We keep hearing the same complaint from toolroom and machine shop customers: they have nothing decent to hold a dial gauge on a lathe, mill or surface plate. I want us to make a magnetic indicator stand, 4,000 a year, costing us no more than 45 euros each. The user has one hand on the gauge and only one left to fix the arm, so it should go solid within two turns of whatever they tighten, at 2 to 4 N m. It gets coolant, oil and chips on it all day.

The base must switch on and off by hand, stay where it's switched, and pull at least 500 N on thick ground steel. It also has to sit on round columns from 60 to 140 mm diameter. Ledges are tight, so keep the base within 60 mm wide and 95 mm deep, switch included. The whole stand should stay under 2 kg. Customers swap arms between bases, so the base needs an M8 x 1.25 thread on top. I'd like the gauge to reach 270 mm from the middle of the base, and the arm to swing from level on one side to level on the other. Stretched out level, it must take 10 N up or down at the gauge without slipping. Once it's locked, the user needs at least 3 mm of fine movement at the gauge, settable to 0.02 mm. It must take 8 mm stems (ISO 463) and the 60 degree dovetails of lever gauges (ISO 9493, 6.35 to 6.5 mm wide and from 1.6 mm high).

We're a general metalworking shop: sawing, turning, milling, grinding, presswork and welding. Outside we have the usual foundries, forges, plastics moulders, heat treaters, platers, spring makers and catalogue suppliers.

---

**What the stand has to resist**

- Stretched level, 10 N at 271 mm gives 2.7 N m at the foot. About 0.5 kg of arm at 0.12 m adds 0.6 N m, so the foot must hold 3.3 N m.
- The elbow sees 10 N at 177.5 mm plus about 0.2 N m of weight: 2.0 N m.
- Both must hold at the weakest tightening, 2 N m. Strength is checked at 4 N m.

**Pull from a small footprint**

1. *A rotating magnet between two steel poles.* A fixed magnet would drag at the base while it is placed and would collect chips. A quarter turn either bridges the flux inside the poles or sends it through the feet.

2. *Ferrite, not neodymium.* A 29.8 x 52 mm rotor at 0.4 T gives at most 0.62 mWb. If 0.53 mWb reaches each foot, 6.5 x 58 mm, the flux density is 1.4 T and the pull is B²A/2µ0 = 590 N over both feet. Neodymium would need a third of the magnet area, but the feet would need the same steel, and it costs more. The same flux through 10 mm feet would pull only about 380 N.

3. *A 150 degree V between the feet.* Its flanks touch round steel from 54 to 155 mm diameter.

4. *Poles joined by casting.* The S235 poles stand 6 mm apart, and aluminium A380 is cast between them into dovetails and blind holes. Screwed spacers would add pieces and leave seams for coolant. The block is bored to 30 mm after casting, so both poles share one cylinder. The casting also carries the M8 thread.

5. *A switch that stays put.* Lugs behind the ABS face plate stop the driver 48 degrees to each side of upright. The magnet's centres lie at 45 degrees, so each stop is 3 degrees past centre and the magnet holds itself there. The lever stays inside the base's width.

**One hand locks three joints**

6. *One knob at the elbow.* Three separate clamps would let two joints sag while the first is tightened. A hydraulic lock needs 2.1 kN at the foot, which on a 10 mm piston is 27 MPa, with seals and filling to pay for. I use ramps, balls and rods.

7. *How the force splits.* The M8 draw bolt pulls one way and a sleeve is pushed the other. Each has a ramp that drives a ball and push rod out along its link. With a nut factor of 0.17, 4 N m gives 4/(0.17 x 0.008) = 2.9 kN. With friction of 0.1, the lower rod gets 2.9/(tan(25° + 5.7°) + 0.1) = 4.2 kN. The upper, on a 35 degree ramp, gets 3.0 kN. The steeper ramp gives more rod travel per turn, and the wrist needs less force.

8. *Foot ball 17 mm, wrist ball 13 mm.* Counting only the axial force on cup and seat, at friction 0.15, the foot holds 2 x 0.15 x 2.1 kN x 8.5 mm = 5.4 N m at 2 N m on the knob. A 13 mm ball there would hold 4.1 N m, but only 2.7 with oil on it, at friction 0.1, and the foot needs 3.3. The wrist holds 2.9 N m and needs about 0.9.

9. *A double-coned friction ring at the elbow.* Its cones lie at 30 degrees to the axis and have a mean radius of 9.4 mm. At 1.47 kN they hold 0.15 x 1.47 x 9.4/(sin 30° + 0.15 cos 30°) = 3.3 N m. With oil on them, at friction 0.1, they hold 0.1 x 1.47 x 9.4/(sin 30° + 0.1 cos 30°) = 2.4 N m; 45 degree cones would hold only 1.8 of the 2.0 needed. At 4 N m on the knob the ring stretches each hub's rim with 2.9/(2π tan 30°) = 0.80 kN. Over the 7.3 mm² of metal beside the lower cone, the smaller of the two, that is 110 MPa, and 6061-T6 yields at 276. The lower rim thins to 0.2 mm at its edge, so it still needs a test at 4 N m.

10. *Slotted, spinning sockets.* A slot lets the stud swing over 90 degrees to each side, and the socket turns on its link to aim the slot. A bought wire ring holds it. At 4 N m on the knob the rings bear on the links' grooves at about 108 MPa below and 135 MPa above; aluminium 6061-T6 yields at 276.

11. *Aluminium links, hard steel inside.* Steel links would weigh about three times as much, out where weight loads the foot. The thinnest shank, 11.5 mm outside and 8 mm inside, carries 3.0 kN at 56 MPa. Ramps are case-hardened 16MnCr5 and rods are O1 tool steel, because the balls touch them over tiny areas.

**Fine movement without backlash**

12. *A pinned lever, not a bending hinge.* Moving 3 mm at 36.5 mm bends a leaf by 0.082 rad. An aluminium leaf 1 mm thick and 10 mm long, loaded to one side to remove backlash, would see 69 GPa x 0.082/20 = 283 MPa, above yield. The lever turns on a 5 mm pin.

13. *Screw and spring.* An M6 x 0.5 screw presses a hard roller let into the lever's tail. The sloping contact gives a 9.5 mm arm, so one turn moves the stem 0.5 x 36.5/9.5 = 1.9 mm. A spring removes the backlash. At its weakest, 15.1 mm long, it must give 10 x 45.5/7.5 = 61 N to hold 10 N against an upward push at the dovetail. Nine working coils of 1 mm wire give 12.2 N/mm, so a free length of 21 mm gives 72 N; 19.5 mm would give 54 N and hold only 8.9 N there. The stronger spring makes the fine screw a little stiffer to turn. A nylon-tipped screw holds the tail against one cheek.

14. *One clamp for both gauges.* The nose is slit into jaws with an 8.04 mm hole and a dovetail slot 6.7 mm wide at its floor and 1.7 mm deep. At a depth of 1.6 mm that leaves 6.7 - 0.2 x tan 30° = 6.58 mm; a 6.6 mm floor would leave 6.48 mm and bind on a 6.5 mm dovetail. One M5 screw closes both.

**Making 4,000 a year**

- Poles: sawn flat bar, milled and drilled, with stock left in the bore. The cast block is tapped, bored, ground on its feet and painted.
- Plate, lever and driver: injection-moulded ABS with draft. Label: cut from PVC film.
- Links: turned, deep-drilled, reamed and milled.
- Balls, studs, sockets and cups: turned from 42CrMo4. The balls are hardened, ground and chromed.
- Bolt and sleeve: turned, ramp milled with a ball cutter, case-hardened, ground.
- Rods: turned, hardened at the cone, ground. Friction ring, fine screw and knob bush: turned from 11SMnPb30.
- Holder: 18 mm square aluminium bar, so the outer sides need little cutting.
- Knobs: bakelite moulded over steel.
- Bought: magnet, transfer balls, wire rings, roller, pin, washers and screws. The return spring is coiled to order.

**Assembly, from the foot up**

1. Cast the separator between the poles and finish the block.
2. Put the lower ball in its socket from behind, hold it with a key and tighten the base stud into it. Add cup and ring.
3. Screw the stud into the base with thread locker and wipe the bore. Fit magnet, driver, plate, screws and label, then cement on the lever.
4. Add lower rod and link, snapping the ring home. Insert the greased ball through the hub, then the sleeve.
5. Build the holder, join it to the upper ball in its socket, and add cup and ring.
6. Fit rod, socket, ball, draw bolt and friction ring to the upper link.
7. Pass the bolt through the sleeve; add washer and knob.

**Check against the brief**

- Pull of 500 N: estimated at 590 N; to be tested, also on round steel.
- Columns of 60 to 140 mm: met, 54 to 155 mm.
- Base within 60 x 95 mm: met, 53 x 83.5 mm over the lever.
- Switch works by hand and stays put: 96 degrees of travel, 3 degrees past centre at both stops; to be tested.
- M8 thread: met, 10 mm deep. The stud is held by thread locker, so swapping an arm takes a 19 mm spanner and fresh locker.
- Reach of 270 mm: met, 271 mm.
- Level to level: met, 94 degrees each way.
- 10 N at the gauge: not shown at the foot; the elbow and the fine adjustment pass by sums at the stem and at the dovetail, at 2 N m on the knob. At the dovetail, 9 mm further out, the foot needs 10 x 0.280 + 0.6 = 3.4 N m and the elbow 2.1. With oil on the friction ring the elbow still holds 2.4 N m. The fine-adjust spring, at its weakest, holds 72 N x 7.5/45.5 = 11.9 N against an upward push at the dovetail. With dry ramps I estimate that the foot holds 3.55 N m; with greased ramps but oil on its ball, at friction 0.1, it holds 2 x 0.1 x 2.1 x 8.5 = 3.6 N m. A lower link 35 mm longer would need 10 x 0.306 + 0.8 = 3.9 N m, and slip in both cases. Even with the short link the foot passes by only about 5%, on guessed friction. Dry ramps and an oily ball together give 3.55 x 0.1/0.15 = 2.4 N m, and by that sum it slips. The foot needs a larger ball or a flatter ramp before release, then tests with dry ramps, with an oily ball and with both.
- Locked within two turns: to be tested; I have not worked out the take-up. Before release, the clearances and stretch must be summed against the 2 x 1.25 = 2.5 mm that the bolt draws.
- Fine travel of 3 mm: met, 4.4 mm between stops.
- Setting to 0.02 mm: this is 3.7 degrees of screw, or 0.55 mm at its rim; to be tested.
- Stems of 8 mm: met, with an 8.04 mm hole.
- Dovetails: met. A dovetail at both limits, 6.5 mm wide and 1.6 mm high, has 6.58 mm of slot at that depth.
- Under 2 kg: met. I budget 1.5 kg, and the pieces add up to about 1.6.
- Coolant, oil and chips: not met yet; neither the joints nor the switch are sealed. Wipers or boots for the joints and a seal for the switch have to be designed first; none is in the model yet.
- 45 euros: not costed. Ferrite, the cast joint, moulded switch parts and catalogue pieces serve it.

Trade-offs I accept: the arm drops when loosened unless held. The sockets cannot be taken off their links. The nylon-tipped screw needs resetting as it wears. Three points I do not accept, and they stay open: by my sums the foot slips with dry ramps and an oily ball, the joints and the switch are unsealed, and the knob's bush is plain round. The bush must get a knurl or flats to grip the bakelite, then a torque test at 4 N m.

design.py (build123d, millimetres) builds the pieces and their assembly, and ends with product, the parts list, where each made piece names the folder of its shop programs. Its other words: bodies: what moves as one, the first standing still; joins: how the copies of a body hold; joints: a tree, each at 0 in the pose drawn; after: joints that move first; holds_by: the pair that keeps a setting, or hand, or load; flexible: thin and springy; stops: copies that meet at the end of a range; followers: pushed along until they touch; springs: their two ends; order: each copy with the way it comes from, and how far; show: about six seconds of the product at work; stands: false if it is held, hung or bolted down; mounted: what a wall, door or bench holds; comes_out: pulls right out; in_place: wound, tied or threaded where it sits; carries: the load of its use; yearly: how many are made in a year; spec: the ratings, loads, sizes and flows of such a product; turn: leaves its place by turning. Part 1 of 2:

FILE: design.py
"""Magnetic indicator stand: a switchable base, an arm that one knob locks, and a fine-adjust gauge holder."""
from math import asin, cos, radians, sin, sqrt, tan
from types import SimpleNamespace as Sizes

from build123d import *


PLAY, EDGE, DRAFT = 0.05, 0.5, 1  # play: of the close running fits
PITCH = {3: 0.5, 4: 0.7, 5: 0.8, 6: 1, 8: 1.25}  # ISO coarse threads

# Base
BASE_W, BASE_L, BASE_H, BASE_R = 53, 58, 55, 2
FOOT, VEE = 6.5, 150
GROOVE_W, GROOVE_H, GROOVE_R = 14, 6.5, 2
ROTOR_Z = 29.5
BORE, SEPARATOR, BACK_WALL = 30, 6, 2.5
ROUGH_BORE, BORE_L = 29.2, 55.3  # the loose poles are left rough; the cast block is bored to H8 in one cut
DOVE_W, DOVE_DEEP, LEDGE_Z = 20, 5, 47  # the dovetail and the ledge that key each pole
KEY_D, KEY_DEEP, KEY_Y, KEY_Z = 4, 4, 20, (10.5, 51)  # keying holes
MAGNET_D, MAGNET_L, MAGNET_IN = 29.8, 52, 3
POLE_ANGLE = 45  # from the blade to the magnet's poles and slot: they lie level at ON and upright at OFF

# Face plate and switch
PLATE_W, PLATE_H, PLATE_T, PLATE_R = 50.5, 43, 3.8, 2.5
LABEL_W, LABEL_H, LABEL_T, LABEL_HOLE = 50.3, 42.8, 0.2, 27
PLATE_WALL, PLATE_BOSS, DISC_WALL, DISC_PLAY = 2.2, 9.6, 2.5, 0.3
PLATE_SCREWS = {-1: (-19, 15), 1: (19, -15)}  # from the rotor's axis, one in each pole
PLATE_SCREW, PLATE_SCREW_L, PLATE_SCREW_HEAD, PLATE_TAP = 3, 10, 6.72, 8
THROW = 48  # to each side of upright; both stops lie 3 degrees past centre, so the magnet can't turn itself over
DISC_D, DISC_H = 26, 4.5
BLADE_H, BLADE_TIP, BLADE_TAIL, BLADE_W = 17, 30, 11.5, (5.5, 11.5, 11)  # widths at tip, axis and tail
FLANGE_T, FLANGE_D, STOP_D = 2.5, 29.4, 24
TONGUE, STEM = (22, 4, 4), (18, 4, 18)  # long, thick and high
STEM_OFF, STEM_PLAY, STEM_WALL, END_PLAY = 2, 0.2, 1.5, 0.2

# Arm. A link is measured from its hub's centre, a socket from its ball's centre.
LOWER = Sizes(length=93.5, hub=29, face=10, root=15, tip=17, collar=21, ball=17, neck=10.5,
              socket=28, rear=21.5, rear_d=21, blend=9, mouth=7.5, lip=1.5, slot=13, slot_end=7,
              inward=1, back=10, ramp=25, push=8, push_at=10, rod=10, rod_at=11.5,  # hub, ramp, transfer ball and rod
              flare=32, thread=6, spigot=8, key=5, bore=18, wire=1.6, ring_at=18, cup_rim=6, cup_back=10)  # inside the socket
UPPER = Sizes(length=95, hub=27.5, face=8.5, root=15.5, tip=11.5, collar=15.7, ball=13, neck=8,
              socket=21, rear=15.5, rear_d=16.5, blend=5, mouth=6, lip=2.5, slot=11, slot_end=5.5,
              inward=-1, back=10.5, ramp=35, push=6, push_at=9, rod=8, rod_at=10,
              flare=25, thread=5, spigot=6.5, key=4, bore=14, wire=1.2, ring_at=13, cup_rim=4.5, cup_back=7.5)
COVE, BREAK = 1.2, 0.3
SEAT_LEAD, KEY_SINK, KEY_CONE = 6, 1.25, 120  # degrees into the ball's seat; the hexagon socket's countersink, in keys
WEDGE, RING_ROOM, NOSE = 30, 1.45, 0.9  # slope of the snap ring's ramp and the link's nose; groove's length and nose's depth, in wires
CUP_CONE, CUP_HOLE, CUP_PLAY = 100, 4, 0.2
ROD_CONE, ROD_PLAY = 60, 0.1
RING_D, RING_T = 21, 8.5
RING_SEAT, RING_TIP, RING_CONE = 20.6, 17, 30  # the friction ring's cones: where they enter the hubs, where they end, and their angle to the axis
HUB_BORE, RAMP_RUN = 16, (-1.5, 8)
BOLT, BOLT_HEAD, BOLT_FILLET, BOLT_TIP, BOLT_THREAD = 8, (-UPPER.back, 10.5), 0.8, 53, 20
SLEEVE, SLEEVE_BORE, THRUST_T = (-13.5, 13), 8.2, 1.6
BUSH_D, BUSH_L, BUSH_TAP, BUSH_DRILL, BUSH_GROOVE = 14, 22, 15.5, 18, (11, 3, 1)  # groove: from, wide, deep
LOBES, LOBE_R, SCALLOP_R, KNOB_ROOT = 7, 3.5, 26, 46
KNOB_BACK, KNOB_PARTING, KNOB_FACE, KNOB_EDGE, KNOB_RING = 17, 18.5, 28, 2.5, 29.5
KNOB_BOSS = 22
BALL_Z, HEX, HEX_H, SEAT_D, SEAT_H, CONE_D, CONE_H = 77.5, 19, 4, 18.5, 1, 23, 7.5
BASE_THREAD, BASE_THREAD_L = 8, 10
RELIEF, THREAD_DEEP = 1.6, 0.7  # a thread relief's width and depth, in pitches

# Holder, measured along it from the centre of its ball
BAR, BODY_X, LEVER_X = 18, (14.5, 57.6), (58.2, 91.5)
BODY_END_D, NOSE_END_D = 22, 18.5
PIN_D, PIN_SEAT, PIN_X, PIN_Z = 5, 4.99, 46, -5.2
HOLDER_THREAD, HOLDER_THREAD_L = 6, 10
CHANNEL_W, CHANNEL_X, CHANNEL_TOP, CHANNEL_R = 8, 30, 1.8, 3.5
TIP = (-4.5, 2.4)  # the lever's stops: its tail on the channel's roof, its shoulder on the body's end
TAIL_X, TAIL_W, TAIL_TOP, TAIL_STEP, TAIL_RAMP, TAIL_R = 34.5, 7.8, 0.9, -1.4, 35, 2
GIB, GIB_L, GIB_TIP, GIB_X, GIB_Z = 4, 5, (2.5, 0.8), 40, -4.8  # a screw in the far cheek keeps the tail on the near one, without play
ANVIL_D, ANVIL_L, ANVIL_PROUD, ANVIL_SEAT = 4, 4, 0.3, 3.5  # a hard roller, let into the tail, whose end takes the fine screw
FINE_X, FINE_HEAD_D, FINE_HEAD_Z, FINE_D = 42, 17, (16.5, 23.5), 6
KNURL_TEETH, KNURL_DEEP, KNURL_LEAD, KNURL_ANGLE = 36, 0.4, 90, 120
FINE_PITCH, FINE_TIP_D, FINE_TIP_R, FINE_TIP_Z, FINE_THREAD_TO = 0.5, 5.2, 3.5, 2.6, 11.5
SPRING_X, SPRING_Z, SPRING_D, SPRING_WIRE, SPRING_FREE, SPRING_SEAT = 53.5, (-7, 7.5), 5.5, 1, 21, 6  # nine working coils; holds 11.9 N at the dovetail
STEM_D, STEM_X, STEM_ROOM = 8, 82.5, 0.04  # for a dial gauge's 8 mm stem (ISO 463), with room for the anodising
DOVETAIL_W, DOVETAIL_DEEP = 6.7, 1.7  # for a lever gauge's 60 degree dovetail (ISO 9493), 6.35 to 6.5 wide and from 1.6 high
HINGE_X, HINGE_W, HINGE_L, HINGE_R, SLIT = 64, 6, 15, 2, 0.8  # leaves that stay elastic until the empty jaws meet
CLAMP_X, CLAMP_D, RIBS, RIB_H, CLAMP_RIM, CLAMP_BUTTON = 72, 26.5, 60, 0.7, (23.5, 21.5), 16
CLAMP_HOLE = 5.5
CLAMP_BOSS, CLAMP_Z, CLAMP_SCREW, CLAMP_SCREW_L, CLAMP_SCREW_Z, CLAMP_WASHER_T = 12, (4, 14), 5, 25, 6.5, 1

LOWER_LEAN, UPPER_DROP, HOLDER_TURN, KNOB_TURN, HEX_TURN, SWITCH_LEAN = 31, 15, (6.5, 1, -27), 91.5, -27, 43

FRONT, KEY_W = -BASE_L / 2, SEPARATOR + 2 * DOVE_DEEP
VEE_H = (BASE_W / 2 - FOOT - GROOVE_W / 2) / tan(radians(VEE / 2))
SWITCH_ON, SWITCH_OFF = SWITCH_LEAN - THROW, SWITCH_LEAN + THROW
STOP_ANGLE = (180 - 2 * THROW) / 2  # of each stop lug and each wing
UP = (Align.CENTER, Align.CENTER, Align.MIN)
DOWN = (Align.CENTER, Align.CENTER, Align.MAX)


def turned(points):
    """An outline of (radius, z), revolved about Z."""
    with BuildPart(mode=Mode.PRIVATE) as body:
        with BuildSketch(Plane.XZ):
            Polygon(*points, align=None)
        revolve(axis=Axis.Z)
    return body.part


def drilled(d, depth, top=0):
    """A hole from z = top downward, with the drill's point."""
    return turned([(0, top), (d / 2, top), (d / 2, top - depth), (0, top - depth - d / 2 / tan(radians(59)))])


def flat_z(arm):
    """From a joint ball's centre to the flat that its stud bears on."""
    return sqrt(arm.ball ** 2 - arm.neck ** 2) / 2


def neck_top():
    return BALL_Z - BASE_H - flat_z(LOWER)


def throat(arm):
    """(radius, z) where a socket's seat meets its flared mouth."""
    angle = asin((arm.neck + 2 * PLAY) / arm.ball) + radians(arm.flare)
    return arm.ball / 2 * sin(angle), arm.ball / 2 * cos(angle)


def mouth_r(arm):
    r, z = throat(arm)
    return r + (arm.mouth - z) * tan(radians(arm.flare))


def seat_entry(arm):
    """(radius, z) where a socket's bore begins to narrow, and where that cone runs into the ball's seat."""
    r, z = arm.ball / 2 * cos(radians(SEAT_LEAD)), arm.ball / 2 * sin(radians(SEAT_LEAD))
    return (arm.bore / 2, z - (arm.bore / 2 - r) / tan(radians(SEAT_LEAD))), (r, z)


def ring_groove(arm):
    """(radius, z) along a socket's groove, from behind: a seat of the wire's radius, a ramp, and room for the ring to open
    while the link's nose passes. The lock's thrust draws the ring down the ramp, which shuts it into the link's groove."""
    r, wire, root = arm.bore / 2, arm.wire / 2, arm.bore / 2 + arm.wire + PLAY
    seat = r + wire * cos(radians(WEDGE)), -arm.ring_at - wire * sin(radians(WEDGE))
    return [(r, -arm.ring_at - wire), seat, (root, seat[1] + (root - seat[0]) / tan(radians(WEDGE))), (root, RING_ROOM * arm.wire - arm.ring_at)]


def rod_length(arm):
    return arm.length - arm.cup_back - arm.rod_at


def rod_apex(arm):
    """The depth of the cone in a push rod's end."""
    return arm.push_at + arm.push / 2 / sin(radians(ROD_CONE / 2)) - arm.rod_at


def ramp_ends(arm):
    """The ends of a ramp groove's centre line; the transfer ball lies on +X, and the ramp rises toward -Z."""
    way = Vector(sin(radians(arm.ramp)), 0, -cos(radians(arm.ramp)))
    return [Vector(arm.push_at, 0, 0) + way * run for run in RAMP_RUN]


def ramp(arm):
    """A groove of the ball's radius. It runs out at the inner end, so bolt and sleeve enter only when it faces the ball, and draw out again."""
    deep, shallow = ramp_ends(arm)
    with BuildPart(mode=Mode.PRIVATE) as groove:
        with BuildSketch():
            SlotCenterToCenter((shallow - deep).length, arm.push)
            split(bisect_by=Plane.XZ)
        revolve(axis=Axis.X)
    return [Plane((deep + shallow) / 2, x_dir=shallow - deep, z_dir=(0, -1, 0)).location * groove.part,
            Pos(deep) * Solid.make_cylinder(arm.push / 2, HUB_BORE)]


def dovetail_key():
    """The plan of the separator's dovetails, one into each pole."""
    neck, x = DOVE_W / 2 - DOVE_DEEP * tan(radians(30)), SEPARATOR / 2
    half = [(x, -neck), (x + DOVE_DEEP, -DOVE_W / 2), (x + DOVE_DEEP, DOVE_W / 2), (x, neck)]
    return half + [(-u, -v) for u, v in half]


def key_pegs(side):
    return [Plane((side * SEPARATOR / 2, y, z), z_dir=(-side, 0, 0)).location * drilled(KEY_D, KEY_DEEP) for y in (-KEY_Y, KEY_Y) for z in KEY_Z]


def rotor_bore():
    return Solid.make_cylinder(BORE / 2, BORE_L, Plane((0, FRONT, ROTOR_Z), x_dir=(0, 0, 1), z_dir=(0, 1, 0)))


def make_pole(side, bored=True):
    """side: -1 the left pole, 1 the right one."""
    with BuildPart() as pole:
        with BuildSketch(Plane.XZ) as section:
            outline = [(SEPARATOR / 2, GROOVE_H), (GROOVE_W / 2, GROOVE_H), (GROOVE_W / 2, VEE_H), (BASE_W / 2 - FOOT, 0),
                       (BASE_W / 2, 0), (BASE_W / 2, BASE_H), (SEPARATOR / 2, BASE_H)]
            Polygon(*[(side * x, z) for x, z in outline[::side]], align=None)
            fillet(section.vertices().sort_by_distance((side * BASE_W, BASE_H))[0], BASE_R)
            fillet(section.vertices().sort_by_distance((side * GROOVE_W / 2, GROOVE_H))[0], GROOVE_R)
            with Locations((0, ROTOR_Z)):
                Circle(ROUGH_BORE / 2, mode=Mode.SUBTRACT)
                Rectangle(KEY_W, LEDGE_Z - ROTOR_Z, align=UP[1:], mode=Mode.SUBTRACT)
        extrude(amount=BASE_L / 2, both=True)
        with BuildSketch(Plane.XY.offset(ROTOR_Z)):
            Polygon(*dovetail_key(), align=None)
        extrude(amount=BASE_H, mode=Mode.SUBTRACT)
        add(key_pegs(side), mode=Mode.SUBTRACT)
        x, z = PLATE_SCREWS[side]
        with Locations(Plane.XZ.offset(-FRONT).location * Pos(x, ROTOR_Z + z)):
            add(drilled(PLATE_SCREW, PLATE_TAP + 1.5), mode=Mode.SUBTRACT)
        if bored:
            add(rotor_bore(), mode=Mode.SUBTRACT)
    return pole.part


def make_separator(bored=True):
    """Die-cast between the poles; it also closes the back of the bore."""
    back, slope = BASE_L / 2 - BACK_WALL, tan(radians(DRAFT))
    with BuildPart() as separator:
        with BuildSketch(Plane.YZ):
            Polygon((FRONT, GROOVE_H), (-FRONT, GROOVE_H + BASE_L * slope), (-FRONT, BASE_H), (FRONT, BASE_H), align=None)
        extrude(amount=SEPARATOR / 2, both=True)
        with BuildSketch(Plane.XY.offset(ROTOR_Z)):
            Polygon(*dovetail_key(), align=None)
        extrude(amount=BASE_H - ROTOR_Z)
        with Locations((0, 0, ROTOR_Z)):
            Box(KEY_W, BASE_L, LEDGE_Z - ROTOR_Z, align=UP)
        with BuildSketch(Plane.YZ):  # the cored window
            rise = ROUGH_BORE / 2 + 0.1 + (back - FRONT) * slope
            with Locations((0, ROTOR_Z)):
                Polygon((FRONT, -rise), (back, -ROUGH_BORE / 2 - 0.1), (back, ROUGH_BORE / 2 + 0.1), (FRONT, rise), align=None)
        extrude(amount=KEY_W / 2, both=True, mode=Mode.SUBTRACT)
        with Locations(Plane.XZ.offset(FRONT).location * Pos(0, ROTOR_Z)):
            Cylinder(ROUGH_BORE / 2, BACK_WALL, align=UP)
        add(key_pegs(-1) + key_pegs(1))
        if bored:
            add(rotor_bore(), mode=Mode.SUBTRACT)
            with Locations((0, 0, ROTOR_Z)):
                Cylinder(BASE_THREAD / 2, BASE_H, align=UP, mode=Mode.SUBTRACT)
    return separator.part


# Plate, label, lever, driver and magnet are built on the rotor's axis, with z outward from the base's front face.
def make_magnet():
    with BuildPart() as magnet:
        with Locations((0, 0, -MAGNET_IN)):
            Cylinder(MAGNET_D / 2, MAGNET_L, align=DOWN)
            Box(MAGNET_D, TONGUE[1] + 0.3, TONGUE[2], rotation=(0, 0, POLE_ANGLE), align=DOWN, mode=Mode.SUBTRACT)
    return magnet.part


def sectors(middle, inner, outer):
    """Two opposite ring sectors, for the stop lugs and the driver's wings."""
    with BuildSketch(mode=Mode.PRIVATE) as pair:
        with PolarLocations(0, 2, middle):
            Polygon((0, 0), *[(outer, way * outer * tan(radians(STOP_ANGLE / 2))) for way in (-1, 1)], align=None)
        Circle(outer / 2, mode=Mode.INTERSECT)
        Circle(inner / 2, mode=Mode.SUBTRACT)
    return pair.sketch


def make_face_plate():
    with BuildPart() as plate:
        with BuildSketch():
            RectangleRounded(PLATE_W, PLATE_H, PLATE_R)
        extrude(amount=PLATE_T, taper=DRAFT)
        with BuildSketch():  # hollow behind, but for the rim, the bearing and the screw seats
            RectangleRounded(PLATE_W - 2 * PLATE_WALL, PLATE_H - 2 * PLATE_WALL, 1)
            Circle(BORE / 2 + 0.5, mode=Mode.SUBTRACT)
            with Locations(*PLATE_SCREWS.values()):
                Circle(PLATE_BOSS / 2, mode=Mode.SUBTRACT)
        extrude(amount=PLATE_T - PLATE_WALL, mode=Mode.SUBTRACT)
        with BuildSketch():
            add(sectors(0, DISC_D + DISC_PLAY, MAGNET_D))
        extrude(amount=-FLANGE_T)
        bearing = (DISC_D + DISC_PLAY) / 2
        Cone(bearing, bearing + PLATE_T * tan(radians(DRAFT)), PLATE_T, align=UP, mode=Mode.SUBTRACT)
        with Locations(*[(x, y, PLATE_T) for x, y in PLATE_SCREWS.values()]):
            CounterSinkHole(1.7, PLATE_SCREW_HEAD / 2, counter_sink_angle=90)
    return plate.part


def make_label():
    with BuildPart() as label:
        with BuildSketch():
            RectangleRounded(LABEL_W, LABEL_H, PLATE_R)
            Circle(LABEL_HOLE / 2, mode=Mode.SUBTRACT)
        extrude(amount=LABEL_T)
    return label.part


def make_switch_lever():
    """The blade points along +X."""
    root = PLATE_T + LABEL_T + DISC_H
    tip, middle, tail = (w / 2 for w in BLADE_W)
    with BuildPart() as lever:
        with BuildSketch(Plane.XY.offset(root)):
            with BuildLine():
                side = ThreePointArc((BLADE_TIP, tip), (0, middle), (-BLADE_TAIL, tail))
                mirror(side, Plane.XZ)
                Line((BLADE_TIP, tip), (BLADE_TIP, -tip))
                Line((-BLADE_TAIL, tail), (-BLADE_TAIL, -tail))
            make_face()
        extrude(amount=BLADE_H + 1, taper=DRAFT)
        with BuildSketch(Plane.XZ) as crown:
            with BuildLine():
                top = ThreePointArc((BLADE_TIP, root + BLADE_H - 1.5), (10, root + BLADE_H), (-BLADE_TAIL + 5, root + BLADE_H - 1))
                nose = TangentArc(top @ 1, (-BLADE_TAIL, root + BLADE_H - 5), tangent=top % 1)
                Polyline(nose @ 1, (-BLADE_TAIL, root), (BLADE_TIP, root), top @ 0)
            make_face()
            fillet(crown.vertices().sort_by_distance((BLADE_TIP, root + BLADE_H))[0], 1.5)
        extrude(amount=middle + 1, both=True, mode=Mode.INTERSECT)
        with BuildSketch(Plane.XY.offset(root)):
            Circle(DISC_D / 2)
        extrude(amount=-root, taper=DRAFT / 2)
        with BuildSketch():
            Circle(DISC_D / 2 - DISC_WALL)
        extrude(amount=root - DISC_WALL, taper=DRAFT, mode=Mode.SUBTRACT)
        fillet(lever.edges(Select.LAST).group_by(Axis.Z)[-1], 0.8)
        with BuildSketch(Plane((STEM_OFF, 0, root - DISC_WALL))):  # boss that backs the driver's stem down to its root
            RectangleRounded(*(size + STEM_PLAY + 2 * STEM_WALL for size in STEM[:2]), STEM_WALL)
        extrude(amount=DISC_WALL - root, taper=DRAFT)
        with BuildSketch(Plane((STEM_OFF, 0, -END_PLAY))):  # seat for the driver's stem
            Rectangle(STEM[0] + STEM_PLAY, STEM[1] + STEM_PLAY)
        extrude(amount=root + BLADE_H - 2.5, taper=DRAFT / 2, mode=Mode.SUBTRACT)
        with BuildSketch(Plane.XY.offset(root)):  # cores the blade out
            Polygon((DISC_D / 2 + 0.2, -2.6), (BLADE_TIP - 2.5, -1.2), (BLADE_TIP - 2.5, 1.2), (DISC_D / 2 + 0.2, 2.6), align=None)
        extrude(amount=BLADE_H - 3, taper=DRAFT, mode=Mode.SUBTRACT)
    return lever.part


def make_switch_driver():
    """Its wings lie behind the plate, keep the lever in and meet the stops; its tongue turns the magnet."""
    with BuildPart() as driver:
        with BuildSketch(Plane.XY.offset(-END_PLAY)):
            Circle(STOP_D / 2)
            add(sectors(0, STOP_D - 1, FLANGE_D))
        extrude(amount=-FLANGE_T)
        with BuildSketch(Plane((STEM_OFF, 0, -END_PLAY))):
            Rectangle(*STEM[:2])
        extrude(amount=STEM[2], taper=DRAFT / 2)
        with BuildSketch(Plane.XY.offset(-END_PLAY - FLANGE_T)):
            Rectangle(*TONGUE[:2], rotation=POLE_ANGLE)
        extrude(amount=-TONGUE[2], taper=DRAFT / 2)
    return driver.part


def threaded_end(d, start, end):
    """Outline of a thread from a shoulder at z = start to its tip at z = end, with relief and chamfer."""
    way, pitch = (1 if end > start else -1), PITCH[d]
    root = d / 2 - THREAD_DEEP * pitch
    return [(root, start), (root, start + way * RELIEF * pitch), (d / 2, start + way * RELIEF * pitch),
            (d / 2, end - way * THREAD_DEEP * pitch), (root, end), (0, end)]


def make_base_stud():
    top = neck_top()
    with BuildPart() as stud:
        add(turned([*threaded_end(BASE_THREAD, 0, -BASE_THREAD_L)[::-1], (SEAT_D / 2, 0), (SEAT_D / 2, SEAT_H),
                    (CONE_D / 2, SEAT_H), (CONE_D / 2, HEX_H), (LOWER.neck / 2, CONE_H), (LOWER.neck / 2, top),
                    *threaded_end(LOWER.thread, top, top + LOWER.spigot)]))
        with BuildSketch():
            RegularPolygon(HEX / 2, 6, major_radius=False)
        extrude(amount=BASE_H, both=True, mode=Mode.INTERSECT)
    return stud.part


def make_holder_stud():
    start, end = flat_z(UPPER), BODY_X[0]
    with BuildPart() as stud:
        add(turned([*threaded_end(UPPER.thread, start, start - UPPER.spigot)[::-1], (UPPER.neck / 2, start),
                    (UPPER.neck / 2, end), *threaded_end(HOLDER_THREAD, end, end + HOLDER_THREAD_L)]))
    return stud.part


def ball_thread_end(arm):
    return flat_z(arm) - arm.spigot - 1.5 * PITCH[arm.thread]

def key_apex(arm):
    """The apex of the countersink round a joint ball's hexagon socket."""
    mouth = KEY_SINK * arm.key / 2
    return mouth / tan(radians(KEY_CONE / 2)) - sqrt((arm.ball / 2) ** 2 - mouth ** 2)


def make_joint_ball(arm):
    """Hardened and ground. A key in its far pole holds it, through the socket's open rear, while the stud is tightened."""
    with BuildPart() as ball:
        Sphere(arm.ball / 2)
        split(bisect_by=Plane.XY.offset(flat_z(arm)), keep=Keep.BOTTOM)
        with Locations((0, 0, ball_thread_end(arm))):
            Cylinder(arm.thread / 2, arm.ball, align=UP, mode=Mode.SUBTRACT)
        with BuildSketch():
            RegularPolygon((arm.key + PLAY) / 2, 6, major_radius=False, rotation=30)
        extrude(amount=-arm.ball, mode=Mode.SUBTRACT)
        with Locations((0, 0, key_apex(arm))):
            Cone(arm.key * tan(radians(KEY_CONE / 2)), 0, arm.key, align=DOWN, mode=Mode.SUBTRACT)
    return ball.part

# Socket, cup and ring are built round the joint ball's centre, with z toward the mouth.
def make_socket(arm):
    """The seat has the ball's own radius, so the hard ball bears on its face and not on the throat's edge."""
    bore, outer, (narrowing, seat), groove = arm.bore / 2, arm.socket / 2, seat_entry(arm), ring_groove(arm)
    with BuildPart() as socket:
        with BuildSketch(Plane.XZ) as section:
            with BuildLine():
                Polyline((outer, arm.blend - arm.rear), (outer, arm.mouth), (mouth_r(arm), arm.mouth), throat(arm))
                RadiusArc(throat(arm), seat, arm.ball / 2)
                Polyline(seat, narrowing, (bore, groove[-1][1]), *groove[:0:-1])
                RadiusArc(groove[1], groove[0], arm.wire / 2)
                Polyline(groove[0], (bore, BREAK - arm.rear), (bore + BREAK, -arm.rear), (arm.rear_d / 2, -arm.rear))
                TangentArc((outer, arm.blend - arm.rear), (arm.rear_d / 2, -arm.rear), tangent=(0, -1))
            make_face()
            fillet(section.vertices().sort_by_distance((outer, arm.mouth))[0], arm.lip)
        revolve(axis=Axis.Z)
        with BuildSketch(Plane.XZ):
            with Locations((0, arm.socket - arm.slot_end)):
                SlotOverall(2 * arm.socket, arm.slot, rotation=90)
        extrude(amount=arm.socket, both=True, mode=Mode.SUBTRACT)
    return socket.part


def cup_apex(arm):
    return -arm.ball / 2 / sin(radians(CUP_CONE / 2))


def make_cup(arm):
    slope, outer = tan(radians(CUP_CONE / 2)), (arm.bore - CUP_PLAY) / 2
    with BuildPart() as cup:
        add(turned([(CUP_HOLE / 2, -arm.cup_back), (outer, -arm.cup_back), (outer, -arm.cup_rim),
                    ((-arm.cup_rim - cup_apex(arm)) * slope, -arm.cup_rim), (CUP_HOLE / 2, cup_apex(arm) + CUP_HOLE / 2 / slope)]))
    return cup.part


def make_snap_ring(arm):
    with BuildPart() as ring:
        with BuildSketch(Plane.XZ):
            with Locations((arm.bore / 2, -arm.ring_at)):
                Circle(arm.wire / 2)
        revolve(axis=Axis.Z, revolution_arc=335)
    return ring.part


def link_outline(arm):
    """(radius, z) from the hub out: shank, cove, journal and nose. The nose stops a wire short of the cup, for the ring to snap."""
    journal, collar, end = (arm.bore - PLAY) / 2, arm.length - arm.collar, arm.length - arm.cup_back - arm.wire
    cove, nose = sqrt(COVE ** 2 - (arm.tip / 2 + COVE - journal) ** 2), NOSE * arm.wire
    return [(arm.root / 2, sqrt(arm.hub ** 2 - arm.root ** 2) / 2), (arm.tip / 2, collar - cove), (journal, collar),
            (journal, end - nose / tan(radians(WEDGE))), (journal - nose, end)]


def make_link(arm):
    """z runs along the link, y along the elbow's axis."""
    root, tip, *journal = link_outline(arm)
    end, face = journal[-1][1], Plane((0, arm.inward * arm.face, 0), x_dir=(1, 0, 0), z_dir=(0, arm.inward, 0))
    with BuildPart() as link:
        with BuildSketch(Plane.XZ):
            with BuildLine():
                Polyline(*journal, (0, end), (0, root[1]), root, tip)
                RadiusArc(tip, journal[0], COVE)
            make_face()
            with Locations((arm.bore / 2, arm.length - arm.ring_at)):  # half-round groove, as DIN 7993 gives it
                Circle(arm.wire / 2, mode=Mode.SUBTRACT)
        revolve(axis=Axis.Z)
        Sphere(arm.hub / 2)
        with Locations(face):
            Box(arm.hub + 1, 3 * arm.length, arm.face + arm.back, align=DOWN, mode=Mode.INTERSECT)
            CounterSinkHole(HUB_BORE / 2, RING_SEAT / 2, counter_sink_angle=2 * RING_CONE)
        Cylinder(arm.rod / 2, end, align=UP, mode=Mode.SUBTRACT)
    return link.part


def pin(d, length, edge=EDGE):
    with BuildPart(mode=Mode.PRIVATE) as round_bar:
        Cylinder(d / 2, length, align=UP)
        chamfer(round_bar.edges().filter_by(GeomType.CIRCLE), edge)
    return round_bar.part


def make_push_rod(arm):
    """The cone in its end carries the transfer ball clear of the bore, so the rod's flank takes the ramp's side thrust."""
    with BuildPart() as rod:
        add(pin(arm.rod - ROD_PLAY, rod_length(arm), BREAK))
        Cone(rod_apex(arm) * tan(radians(ROD_CONE / 2)), 0, rod_apex(arm), align=UP, mode=Mode.SUBTRACT)
    return rod.part


def make_friction_ring():
    slope, tip, rim = tan(radians(RING_CONE)), RING_TIP / 2, RING_D / 2
    sunk, cone = (RING_SEAT / 2 - tip) / slope, (rim - tip) / slope
    with BuildPart() as ring:
        add(turned([(HUB_BORE / 2, -sunk), (tip, -sunk), (rim, cone - sunk), (rim, RING_T + sunk - cone),
                    (tip, RING_T + sunk), (HUB_BORE / 2, RING_T + sunk)]))
    return ring.part


def make_draw_bolt():
    with BuildPart() as bolt:
        with Locations((0, 0, BOLT_HEAD[0])):
            add(pin(HUB_BORE - PLAY, BOLT_HEAD[1] - BOLT_HEAD[0]))
        add(pin(BOLT, BOLT_TIP, THREAD_DEEP * PITCH[BOLT]))
        fillet(bolt.edges().sort_by_distance((BOLT / 2, 0, BOLT_HEAD[1])).filter_by(GeomType.CIRCLE)[0], BOLT_FILLET)
        add(ramp(UPPER), mode=Mode.SUBTRACT)
    return bolt.part


def make_ramp_sleeve():
    with BuildPart() as sleeve:
        with Locations((0, 0, SLEEVE[0])):
            add(pin(HUB_BORE - PLAY, SLEEVE[1] - SLEEVE[0]))
        Hole(SLEEVE_BORE / 2)
        add(ramp(LOWER), mode=Mode.SUBTRACT)
    return sleeve.part


def bush_blank():
    start, wide, deep = BUSH_GROOVE
    r = BUSH_D / 2
    return turned([(0, 0), (r, 0), (r, start), (r - deep, start), (r - deep, start + wide), (r, start + wide), (r, BUSH_L), (0, BUSH_L)])


def make_knob_bush():
    with BuildPart() as bush:
        add(bush_blank())
        add(drilled(BOLT, BUSH_DRILL), rotation=(180, 0, 0), mode=Mode.SUBTRACT)
    return bush.part


def make_star_knob():
    with BuildPart() as knob:
        with BuildSketch(Plane.XY.offset(KNOB_PARTING)) as star:
            Circle(KNOB_ROOT * 0.7)
            with PolarLocations(KNOB_ROOT / 2 + SCALLOP_R, LOBES, 180 / LOBES):
                Circle(SCALLOP_R, mode=Mode.SUBTRACT)
            fillet(star.vertices(), LOBE_R)
        extrude(amount=KNOB_FACE - KNOB_PARTING, taper=DRAFT)
        fillet(knob.edges().group_by(Axis.Z)[-1], KNOB_EDGE)
        extrude(knob.faces().sort_by(Axis.Z)[0], amount=KNOB_PARTING - KNOB_BACK, taper=DRAFT)
        fillet(knob.edges().group_by(Axis.Z)[0], 1.2)
        add(turned([(0, 1), (KNOB_BOSS / 2, 1), (KNOB_BOSS / 2 + 1, KNOB_BACK - 2), (KNOB_BOSS / 2 + 3, KNOB_BACK), (0, KNOB_BACK)]))
        add(turned([(KNOB_RING / 2 - 0.3, KNOB_FACE), (KNOB_RING / 2, KNOB_FACE - 0.3), (KNOB_RING / 2 + 0.3, KNOB_FACE)]), mode=Mode.SUBTRACT)
        add(bush_blank(), mode=Mode.SUBTRACT)
    return knob.part


def square_bar(start, end, end_d, way):
    """Square bar along X, with a cone on the corners of one end (way: -1 the start, 1 the end)."""
    length = end - start
    with BuildPart(mode=Mode.PRIVATE) as bar:
        Box(BAR, BAR, length, align=DOWN)
        add(turned([(0, 0), (end_d / 2, 0), (end_d / 2 + length, -length), (0, -length)]), mode=Mode.INTERSECT)
    return Pos(end if way > 0 else start) * Rot(0, 90 * way, 0) * bar.part


def make_holder_body():
    with BuildPart() as body:
        add(square_bar(*BODY_X, BODY_END_D, -1))
        with BuildSketch(Plane.XY.offset(CHANNEL_TOP)):
            with Locations((BODY_X[1], 0)):
                RectangleRounded(2 * (BODY_X[1] - CHANNEL_X), CHANNEL_W, CHANNEL_R)
        extrude(amount=-BAR, mode=Mode.SUBTRACT)
        with Locations((SPRING_X, 0, SPRING_Z[1])):
            Cylinder(SPRING_SEAT / 2, BAR, align=DOWN, mode=Mode.SUBTRACT)
        with Locations((FINE_X, 0, 0)):
            Hole(FINE_D / 2)
        with Locations(Pos(PIN_X, 0, PIN_Z) * Rot(90, 0, 0)):
            Hole(PIN_SEAT / 2)
        with Locations(Pos(GIB_X, 0, GIB_Z) * Rot(-90, 0, 0)):
            Cylinder(GIB / 2, BAR, align=UP, mode=Mode.SUBTRACT)
        with Locations(Pos(BODY_X[0]) * Rot(0, -90, 0)):
            add(drilled(HOLDER_THREAD, HOLDER_THREAD_L + 3), mode=Mode.SUBTRACT)
    return body.part


def anvil_face():
    """Where the fine screw bears. The face slopes, which lengthens the screw's arm about the pin."""
    return Pos(FINE_X, 0, FINE_TIP_Z) * Rot(0, TAIL_RAMP, 0) * Pos(0, 0, -FINE_TIP_R)


def tail_outline():
    """The tail seen from the side."""
    slope = tan(radians(TAIL_RAMP))
    foot = FINE_X + (FINE_TIP_Z - TAIL_STEP - (FINE_TIP_R + ANVIL_PROUD) / cos(radians(TAIL_RAMP))) / slope
    return [(LEVER_X[0], BAR / 2), (LEVER_X[0], TAIL_STEP), (foot, TAIL_STEP), (foot - (TAIL_TOP - TAIL_STEP) / slope, TAIL_TOP), (TAIL_X, TAIL_TOP),
            (TAIL_X, -BAR / 2 + 1.5), (PIN_X - 3, -BAR / 2), (CLAMP_X, -BAR / 2), (CLAMP_X, BAR / 2)]


def make_clamp_lever():
    nose = LEVER_X[1]
    with BuildPart() as lever:
        add(square_bar(*LEVER_X, NOSE_END_D, 1))
        with BuildSketch(Plane.XZ.offset(CHANNEL_W / 2)) as tail:
            Polygon(*tail_outline(), align=None)
            fillet([tail.vertices().sort_by_distance(corner)[0] for corner in tail_outline()[1:3]], TAIL_R)
        extrude(amount=-TAIL_W)
        with Locations(anvil_face() * Pos(0, 0, -ANVIL_PROUD)):  # the roller's edge stands on the drill's cone
            add(drilled(ANVIL_D + PLAY, ANVIL_SEAT + 1, top=1), mode=Mode.SUBTRACT)
        with BuildSketch():
            with Locations((STEM_X, 0)):
                Circle((STEM_D + STEM_ROOM) / 2)
            with Locations((HINGE_X, 0)):
                RectangleRounded(HINGE_W, HINGE_L, HINGE_R)
                Rectangle(BAR * 2, SLIT, align=(Align.MIN, Align.CENTER))
            neck = DOVETAIL_W / 2 - DOVETAIL_DEEP * tan(radians(30))
            Polygon((nose, -neck), (nose, neck), (nose - DOVETAIL_DEEP, DOVETAIL_W / 2), (nose - DOVETAIL_DEEP, -DOVETAIL_W / 2), align=None)
        extrude(amount=BAR, both=True, mode=Mode.SUBTRACT)
        with Locations((SPRING_X, 0, SPRING_Z[0])):
            Cylinder(SPRING_SEAT / 2, BAR, align=UP, mode=Mode.SUBTRACT)
        with Locations(Pos(PIN_X, 0, PIN_Z) * Rot(90, 0, 0)):
            Hole((PIN_D + PLAY) / 2)
        with Locations(Pos(CLAMP_X) * Rot(90, 0, 0)):  # tapped in the far jaw, clear in the near one
            Hole(CLAMP_SCREW / 2)
            Cylinder(CLAMP_HOLE / 2, BAR, align=UP, mode=Mode.SUBTRACT)
    return lever.part


def knurl_groove(hand):
    """One groove of the diamond knurl; hand: 1 right, -1 left. The two hands cross at the middle of the head."""
    r, high = FINE_HEAD_D / 2, FINE_HEAD_Z[1] - FINE_HEAD_Z[0] + 1
    half, twist = (KNURL_DEEP + 0.1) * tan(radians(KNURL_ANGLE / 2)) * 360 / KNURL_LEAD, hand * high * 360 / KNURL_LEAD
    corners = [Vector(radius, 0, FINE_HEAD_Z[0] - 0.5).rotate(Axis.Z, angle - twist / 2) for radius, angle in ((r - KNURL_DEEP, 0), (r + 0.1, -half), (r + 0.1, half))]
    return Solid.extrude_linear_with_rotation(Face(Wire.make_polygon(corners)), (0, 0, FINE_HEAD_Z[0] - 0.5), (0, 0, high), twist)


def fine_tip():
    """(radius, z) of the rim of the fine screw's hardened dome, and of the thread's start."""
    z = FINE_TIP_Z - sqrt(FINE_TIP_R ** 2 - (FINE_TIP_D / 2) ** 2)
    return (FINE_TIP_D / 2, z), (FINE_D / 2, z + (FINE_D - FINE_TIP_D) / 2)


def make_fine_screw():
    with BuildPart() as screw:
        with Locations((0, 0, FINE_HEAD_Z[0])):
            add(pin(FINE_HEAD_D, FINE_HEAD_Z[1] - FINE_HEAD_Z[0]))
        for groove in (knurl_groove(1), knurl_groove(-1)):
            with PolarLocations(0, KNURL_TEETH, 180 / KNURL_TEETH):
                add(groove, mode=Mode.SUBTRACT)
        with BuildSketch(Plane.XZ):
            with BuildLine():
                shank = Polyline(*fine_tip(), (FINE_D / 2, FINE_HEAD_Z[0]), (0, FINE_HEAD_Z[0]), (0, FINE_TIP_Z - FINE_TIP_R))
                TangentArc(shank @ 1, shank @ 0, tangent=(1, 0))
            make_face()
        revolve(axis=Axis.Z)
    return screw.part


def make_gib_screw():
    """Its tip stands on z = 0."""
    tip, high = GIB_TIP
    with BuildPart() as screw:
        Cylinder(tip / 2, high, align=UP)
        with Locations((0, 0, high)):
            add(pin(GIB, GIB_L - high, BREAK))
        with BuildSketch(Plane.XY.offset(GIB_L)):
            RegularPolygon(1, 6, major_radius=False)
        extrude(amount=-1.5, mode=Mode.SUBTRACT)
    return screw.part


def make_spring():
    with BuildPart() as spring:
        Cylinder(SPRING_D / 2, SPRING_Z[1] - SPRING_Z[0], align=UP)
        Hole(SPRING_D / 2 - SPRING_WIRE)
    return spring.part


def make_clamp_screw():
    with BuildPart() as screw:
        with BuildSketch():
            RegularPolygon(4, 6, major_radius=False)
        extrude(amount=3.5)
        Cylinder(CLAMP_SCREW / 2, CLAMP_SCREW_L, align=DOWN)
    return screw.part


def make_clamp_knob():
    back, face = CLAMP_Z
    r, (rim, dish) = CLAMP_D / 2, (d / 2 for d in CLAMP_RIM)
    with BuildPart() as knob:
        with BuildSketch(Plane.XY.offset(back)):
            Polygon(*[Vector(r - RIB_H * (k % 2), 0).rotate(Axis.Z, 180 * k / RIBS) for k in range(2 * RIBS)], align=None)
        extrude(amount=face - back - 1.5, taper=DRAFT / 2)
        add(turned([(0, 0), (CLAMP_BOSS / 2, 0), (CLAMP_BOSS / 2 + 0.5, back), (rim + 0.5, back), (rim + 0.5, face - 1.5), (rim, face), (dish, face),
                    (CLAMP_BUTTON / 2 + 0.8, face - 2.5), (CLAMP_BUTTON / 2, face - 2.5), (CLAMP_BUTTON / 2 - 0.2, face - 0.5), (0, face - 0.5)]))
        with Locations((0, 0, CLAMP_SCREW_Z)):
            add(make_clamp_screw(), mode=Mode.SUBTRACT)
    return knob.part


def make_washer(bore, outside, thick):
    with BuildPart() as washer:
        Cylinder(outside / 2, thick, align=UP)
        Hole(bore / 2)
    return washer.part


def make_plate_screw():
    r, head = PLATE_SCREW / 2, PLATE_SCREW_HEAD / 2
    with BuildPart() as screw:
        add(turned([(0, 0), (head, 0), (r, r - head), (r, -PLATE_SCREW_L), (0, -PLATE_SCREW_L)]))
        with BuildSketch():
            RegularPolygon(1, 6, major_radius=False)
        extrude(amount=-1.3, mode=Mode.SUBTRACT)
    return screw.part


# Where the pieces stand
panel = Pos(0, FRONT, ROTOR_Z) * Rot(90, 0, 0)
rotor = panel * Rot(0, 0, 90 + SWITCH_LEAN)
lower = Pos(0, 0, BALL_Z) * Rot(0, 180 - LOWER_LEAN, 0) * Pos(0, 0, -LOWER.length)
upper = Pos(lower.position) * Pos(0, LOWER.face + RING_T + UPPER.face, 0) * Rot(0, 90 + UPPER_DROP, 0)
foot, wrist = lower * Pos(0, 0, LOWER.length), upper * Pos(0, 0, UPPER.length)
knob_seat = Pos(lower.position) * Rot(90, 0, 0) * Pos(0, 0, -SLEEVE[0])
star = knob_seat * Pos(0, 0, THRUST_T) * Rot(0, 0, KNOB_TURN)
holder = Pos(wrist.position) * Rot(0, 0, HOLDER_TURN[2]) * Rot(0, HOLDER_TURN[1], 0) * Rot(HOLDER_TURN[0], 0, 0)
jaw = holder * Pos(CLAMP_X, -BAR / 2, 0) * Rot(90, 0, 0)

if __name__ == "__main__":
    plate_screw = make_plate_screw()
    assembly = Compound(children=[
        make_pole(-1),  # Left pole-1
        make_pole(1),  # Right pole-1
        make_separator(),  # Separator-1
        rotor * make_magnet(),  # Rotor magnet-1
        rotor * make_switch_driver(),  # Switch driver-1
        rotor * make_switch_lever(),  # Switch lever-1
        panel * make_face_plate(),  # Face plate-1
        *[panel * Pos(x, y, PLATE_T) * plate_screw for x, y in PLATE_SCREWS.values()],  # Plate screw
        panel * Pos(0, 0, PLATE_T) * make_label(),  # Label-1
        Pos(0, 0, BASE_H) * Rot(0, 0, HEX_TURN) * make_base_stud(),  # Base stud-1
        Pos(0, 0, BALL_Z) * Rot(180, 0, 0) * make_joint_ball(LOWER),  # Lower ball-1
        foot * make_socket(LOWER),  # Lower socket-1
        foot * make_cup(LOWER),  # Lower cup-1
        foot * make_snap_ring(LOWER),  # Lower snap ring-1
        lower * make_link(LOWER),  # Lower link-1
        lower * Pos(0, 0, LOWER.rod_at) * make_push_rod(LOWER),  # Lower push rod-1
        lower * Pos(0, 0, LOWER.push_at) * Sphere(LOWER.push / 2),  # Lower transfer ball-1
        lower * Plane((0, 0, 0), (0, 0, 1), (0, 1, 0)).location * make_ramp_sleeve(),  # Ramp sleeve-1
        lower * Pos(0, LOWER.face, 0) * Rot(-90, 0, 0) * make_friction_ring(),  # Friction ring-1
        upper * Plane((0, 0, 0), (0, 0, 1), (0, -1, 0)).location * make_draw_bolt(),  # Draw bolt-1
        knob_seat * make_washer(8.4, 16, THRUST_T),  # Thrust washer-1
        star * make_knob_bush(),  # Knob bush-1
        star * make_star_knob(),  # Star knob-1
        upper * make_link(UPPER),  # Upper link-1
        upper * Pos(0, 0, UPPER.push_at) * Sphere(UPPER.push / 2),  # Upper transfer ball-1
        upper * Pos(0, 0, UPPER.rod_at) * make_push_rod(UPPER),  # Upper push rod-1
        wrist * make_snap_ring(UPPER),  # Upper snap ring-1
        wrist * make_cup(UPPER),  # Upper cup-1
        wrist * make_socket(UPPER),  # Upper socket-1
        holder * Rot(0, 90, 0) * make_joint_ball(UPPER),  # Upper ball-1
        holder * Rot(0, 90, 0) * make_holder_stud(),  # Holder stud-1
        holder * make_holder_body(),  # Holder body-1
        holder * make_clamp_lever(),  # Clamp lever-1
        holder * Pos(PIN_X, BAR / 2, PIN_Z) * Rot(90, 0, 0) * pin(PIN_D, BAR),  # Pivot pin-1
        holder * anvil_face() * Pos(0, 0, -ANVIL_L) * pin(ANVIL_D, ANVIL_L, BREAK),  # Anvil-1
        holder * Pos(GIB_X, TAIL_W - CHANNEL_W / 2, GIB_Z) * Rot(-90, 0, 0) * make_gib_screw(),  # Gib screw-1
        holder * Pos(SPRING_X, 0, SPRING_Z[0]) * make_spring(),  # Return spring-1
        holder * Pos(FINE_X) * make_fine_screw(),  # Fine screw-1
        jaw * make_washer(5.3, 10, CLAMP_WASHER_T),  # Clamp washer-1
        jaw * Pos(0, 0, CLAMP_WASHER_T + CLAMP_SCREW_Z) * make_clamp_screw(),  # Clamp screw-1
        jaw * Pos(0, 0, CLAMP_WASHER_T) * make_clamp_knob(),  # Clamp knob-1
    ])


def at(place, *point):
    return list((place * Pos(*point)).position)


def along(place, *way):
    return list((place * Pos(*way)).position - place.position)


def made(folder, material, finish, *threads):
    """threads: (male, diameter, pitch, from, to), in the piece's own coordinates."""
    listed = [dict(zip(("male", "d", "pitch", "from", "to"), thread)) for thread in threads]
    return {"folder": folder, "material": material, "finish": finish} | ({"threads": listed} if listed else {})


def put(*copies, way=None, travel=35):
    return {"put": list(copies)} | ({"from": way, "travel": travel} if way else {})


def on_z(male, d, start, end, pitch=None):
    return male, d, pitch or PITCH[d], [0, 0, start], [0, 0, end]


STEEL, TOUGH, CASE, ALU = "free-cutting steel 11SMnPb30", "alloy steel 42CrMo4", "case-hardening steel 16MnCr5", "aluminium 6061-T6"
BLACK, BLACKENED, BLACK_ALU, PAINT = "#2b2b2d plastic", "blackened steel", "#38383b anodised aluminium", "#262626 paint"

product = {
    "name": "Magnetic indicator stand",
    "yearly": 4000,
    "pieces": {
        "Left pole": made("left_pole", "mild steel S235", PAINT),
        "Right pole": made("right_pole", "mild steel S235", PAINT),
        "Separator": made("separator", "aluminium A380", PAINT, on_z(False, BASE_THREAD, BASE_H, BASE_H - BASE_THREAD_L)),

        "Rotor magnet": {"bought": "ferrite rotor magnet Y35, ground to 29.8 h10 x 52, magnetised across its diameter along its end slot", "material": "ferrite", "finish": "dark grey", "grams": 175},
        "Switch driver": made("switch_driver", "ABS", BLACK),
        "Switch lever": made("switch_lever", "ABS", BLACK),
        "Face plate": made("face_plate", "ABS", "#d4d8da plastic"),
        "Plate screw": {"bought": "ISO10642 M3x10"},
        "Label": made("label", "PVC", BLACK),
        "Base stud": made("base_stud", TOUGH, BLACKENED, on_z(True, BASE_THREAD, 0, -BASE_THREAD_L), on_z(True, LOWER.thread, neck_top(), neck_top() + LOWER.spigot)),
        "Lower ball": made("lower_ball", TOUGH, "chrome", on_z(False, LOWER.thread, flat_z(LOWER), ball_thread_end(LOWER))),
        "Lower socket": made("lower_socket", TOUGH, BLACKENED),
        "Lower cup": made("lower_cup", TOUGH, BLACKENED),
        "Lower snap ring": {"bought": "round wire snap ring DIN 7993 A18", "material": "spring steel", "finish": "steel", "flexible": True},
        "Lower link": made("lower_link", ALU, "aluminium"),

        "Lower push rod": made("lower_push_rod", "tool steel O1", "steel"),
        "Lower transfer ball": {"bought": "BALL 8"},
        "Ramp sleeve": made("ramp_sleeve", CASE, BLACKENED),
        "Friction ring": made("friction_ring", STEEL, BLACKENED),
        "Draw bolt": made("draw_bolt", CASE, BLACKENED, on_z(True, BOLT, BOLT_TIP, BOLT_TIP - BOLT_THREAD)),
        "Thrust washer": {"bought": "ISO7089 M8"},
        "Knob bush": made("knob_bush", STEEL, "zinc steel", on_z(False, BOLT, 0, BUSH_TAP)),
        "Star knob": made("star_knob", "bakelite", BLACK),
        "Upper link": made("upper_link", ALU, "aluminium"),
        "Upper transfer ball": {"bought": "BALL 6"},
        "Upper push rod": made("upper_push_rod", "tool steel O1", "steel"),
        "Upper snap ring": {"bought": "round wire snap ring DIN 7993 A14", "material": "spring steel", "finish": "steel", "flexible": True},
        "Upper cup": made("upper_cup", TOUGH, BLACKENED),
        "Upper socket": made("upper_socket", TOUGH, BLACKENED),
        "Upper ball": made("upper_ball", TOUGH, "chrome", on_z(False, UPPER.thread, flat_z(UPPER), ball_thread_end(UPPER))),
        "Holder stud": made("holder_stud", TOUGH, BLACKENED, on_z(True, UPPER.thread, flat_z(UPPER), flat_z(UPPER) - UPPER.spigot),
                            on_z(True, HOLDER_THREAD, BODY_X[0], BODY_X[0] + HOLDER_THREAD_L)),
        "Holder body": made("holder_body", ALU, BLACK_ALU, (False, HOLDER_THREAD, PITCH[HOLDER_THREAD], [BODY_X[0], 0, 0], [BODY_X[0] + HOLDER_THREAD_L + 1.5, 0, 0]),
                            (False, FINE_D, FINE_PITCH, [FINE_X, 0, BAR / 2], [FINE_X, 0, CHANNEL_TOP]),
                            (False, GIB, PITCH[GIB], [GIB_X, BAR / 2, GIB_Z], [GIB_X, CHANNEL_W / 2, GIB_Z])),
        "Clamp lever": made("clamp_lever", ALU, BLACK_ALU),
        "Pivot pin": {"bought": "ISO2338 5x18", "finish": BLACKENED},
        "Anvil": {"bought": "hardened bearing roller DIN 5402 4x4", "material": "bearing steel 100Cr6", "finish": "steel"},
        "Gib screw": {"bought": "set screw M4x5 with a nylon tip", "material": "steel", "finish": BLACKENED,
                      "threads": [{"male": True, "d": GIB, "pitch": PITCH[GIB], "from": [0, 0, GIB_TIP[1]], "to": [0, 0, GIB_L]}]},
        "Return spring": made("return_spring", "spring steel", "steel"),
        "Fine screw": made("fine_screw", STEEL, BLACKENED, on_z(True, FINE_D, fine_tip()[1][1], FINE_THREAD_TO, FINE_PITCH)),
        "Clamp washer": {"bought": "ISO7089 M5"},
        "Clamp screw": {"bought": "ISO4017 M5x25"},
        "Clamp knob": made("clamp_knob", "bakelite", BLACK),
    },
    "bodies": {
        "base": ["Left pole-1", "Right pole-1", "Separator-1", "Face plate-1", "Plate screw-1", "Plate screw-2", "Label-1", "Base stud-1", "Lower ball-1"],
        "rotor": ["Rotor magnet-1", "Switch driver-1", "Switch lever-1"],
        "lower socket": ["Lower socket-1"],
        "lower arm": ["Lower link-1", "Lower snap ring-1", "Lower cup-1", "Lower push rod-1", "Lower transfer ball-1", "Ramp sleeve-1", "Friction ring-1", "Thrust washer-1"],
        "upper arm": ["Upper link-1", "Upper snap ring-1", "Upper cup-1", "Upper push rod-1", "Upper transfer ball-1"],
        "bolt": ["Draw bolt-1"],
        "star knob": ["Star knob-1", "Knob bush-1"],
        "upper socket": ["Upper socket-1"],
        "holder": ["Holder body-1", "Holder stud-1", "Upper ball-1", "Pivot pin-1", "Gib screw-1", "Return spring-1"],
        "lever": ["Clamp lever-1", "Anvil-1", "Clamp washer-1"],
        "fine screw": ["Fine screw-1"],
        "clamp knob": ["Clamp knob-1", "Clamp screw-1"],
    },
    "joins": [
        # Die-cast between the bare, rough poles; the block is then bored, ground and painted as one.
        ["Separator-1", "Left pole-1", "overmould"], ["Separator-1", "Right pole-1", "overmould"],
        ["Label-1", "Face plate-1", "glue"], ["Switch lever-1", "Switch driver-1", "glue"],
        ["Star knob-1", "Knob bush-1", "overmould"], ["Clamp knob-1", "Clamp screw-1", "overmould"],
        # Each ring is wound into its socket, one end first; it opens over the link's nose and snaps into the link's groove, and the socket turns on it.
        ["Lower link-1", "Lower snap ring-1", "snap"], ["Upper link-1", "Upper snap ring-1", "snap"],
        ["Pivot pin-1", "Holder body-1", "press"], ["Anvil-1", "Clamp lever-1", "glue"],
        # Thread locker. The gib screw is set until the greased tail just drags. With a key in each ball,
        # the base stud is tightened by its hexagon (10 N m), and both ends of the holder stud by the holder body (5 N m).
        ["Gib screw-1", "Holder body-1", "glue"],
        ["Base stud-1", "Separator-1", "glue"], ["Base stud-1", "Lower ball-1", "glue"],
        ["Holder stud-1", "Holder body-1", "glue"], ["Holder stud-1", "Upper ball-1", "glue"],
    ],
    "joints": [
        {"name": "switch", "type": "hinge", "on": "base", "moves": "rotor", "at": at(panel, 0, 0, 0), "axis": [0, 1, 0], "range": [SWITCH_ON, SWITCH_OFF]},
        # With the link upright, the foot swivels all round ("tilt") and swings through the socket's slot ("lean").
        {"name": "foot", "type": "ball", "on": "base", "moves": "lower socket", "at": at(foot, 0, 0, 0), "axis": [0, 1, 0],
         "range": {"tilt": [-180, 180], "lean": [-94, 94], "turn": [-1, 63]}, "after": {"lock": -360, "foot.turn": LOWER_LEAN}, "holds_by": ["Lower cup-1", "Lower ball-1"]},
        {"name": "lower spin", "type": "hinge", "on": "lower socket", "moves": "lower arm", "at": at(foot, 0, 0, -LOWER.ring_at), "axis": along(lower, 0, 0, 1),
         "after": {"lock": -360}, "holds_by": ["Lower snap ring-1", "Lower socket-1"]},
        # The elbow turns all round while the holder points away from the lower link. Its ring is fitted dry; ramps and rods are greased.
        {"name": "elbow", "type": "hinge", "on": "lower arm", "moves": "upper arm", "at": at(upper, 0, -UPPER.face, 0), "axis": [0, -1, 0],
         "after": {"lock": -360, "wrist.tilt": -13, "wrist.lean": -117}, "holds_by": ["Friction ring-1", "Upper link-1"]},
        {"name": "draw", "type": "slide", "on": "upper arm", "moves": "bolt", "at": at(upper, 0, 0, 0), "axis": [0, 1, 0], "range": [0, PITCH[BOLT]], "after": {"lock": -360}},
        {"name": "lock", "type": "screw", "on": "bolt", "moves": "star knob", "at": at(star, 0, 0, 0), "axis": [0, 1, 0], "pitch": PITCH[BOLT], "range": [-9 * 360, 0], "comes_out": True},
        {"name": "upper spin", "type": "hinge", "on": "upper arm", "moves": "upper socket", "at": at(wrist, 0, 0, -UPPER.ring_at), "axis": along(upper, 0, 0, 1),
         "after": {"lock": -360}, "holds_by": ["Upper snap ring-1", "Upper socket-1"]},
        {"name": "wrist", "type": "ball", "on": "upper socket", "moves": "holder", "at": at(wrist, 0, 0, 0), "axis": along(holder, 1, 0, 0),
         "range": {"tilt": [-38, 12], "lean": [-118, 64], "turn": [-180, 180]}, "after": {"lock": -360, "wrist.tilt": -13, "wrist.lean": -27}, "holds_by": ["Upper cup-1", "Upper ball-1"]},
        {"name": "fine", "type": "screw", "on": "holder", "moves": "fine screw", "at": at(holder, FINE_X, 0, BAR / 2), "axis": along(holder, 0, 0, -1),
         "pitch": FINE_PITCH, "range": [-17 * 360, 270], "comes_out": True},
        {"name": "tip", "type": "hinge", "on": "holder", "moves": "lever", "at": at(holder, PIN_X, 0, PIN_Z), "axis": along(holder, 0, -1, 0), "range": list(TIP)},
        {"name": "clamp", "type": "screw", "on": "lever", "moves": "clamp knob", "at": at(jaw, 0, 0, 0), "axis": along(jaw, 0, 0, -1), "pitch": PITCH[CLAMP_SCREW], "range": [-23 * 360, 0], "comes_out": True},
    ],
    "stops": [{"joint": "switch", "at": end, "between": ["Switch driver-1", "Face plate-1"]} for end in (SWITCH_ON, SWITCH_OFF)]
             + [{"joint": "tip", "at": end, "between": ["Clamp lever-1", "Holder body-1"]} for end in TIP],
    "followers": [{"joint": "tip", "between": ["Anvil-1", "Fine screw-1"], "toward": -1}],
    "springs": [{"copy": "Return spring-1", "from": ["lever", at(holder, SPRING_X, 0, SPRING_Z[0])], "to": ["holder", at(holder, SPRING_X, 0, SPRING_Z[1])]}],
    "order": [
        put("Left pole-1", "Right pole-1"),
        put("Separator-1", way=[0, 0, 1], travel=BASE_H),  # cast in place, as both knobs are moulded in place
        {"group": "foot", "steps": [
            put("Lower socket-1"),
            put("Lower ball-1", way=along(foot, 0, 0, -1)),
            put("Base stud-1", way=[0, 0, -1]),
            put("Lower cup-1", way=along(foot, 0, 0, -1)),
            {"put": ["Lower snap ring-1"], "in_place": "wound"}]},
        put("@foot", way=[0, 0, 1]),  # before the magnet, so that stray thread locker can be wiped from the bore
        put("Rotor magnet-1", way=[0, -1, 0], travel=60),
        put("Switch driver-1", way=[0, -1, 0]),
        put("Face plate-1", way=[0, -1, 0]),
        put("Plate screw-1", "Plate screw-2", way=[0, -1, 0]),
        put("Label-1", way=[0, -1, 0]),
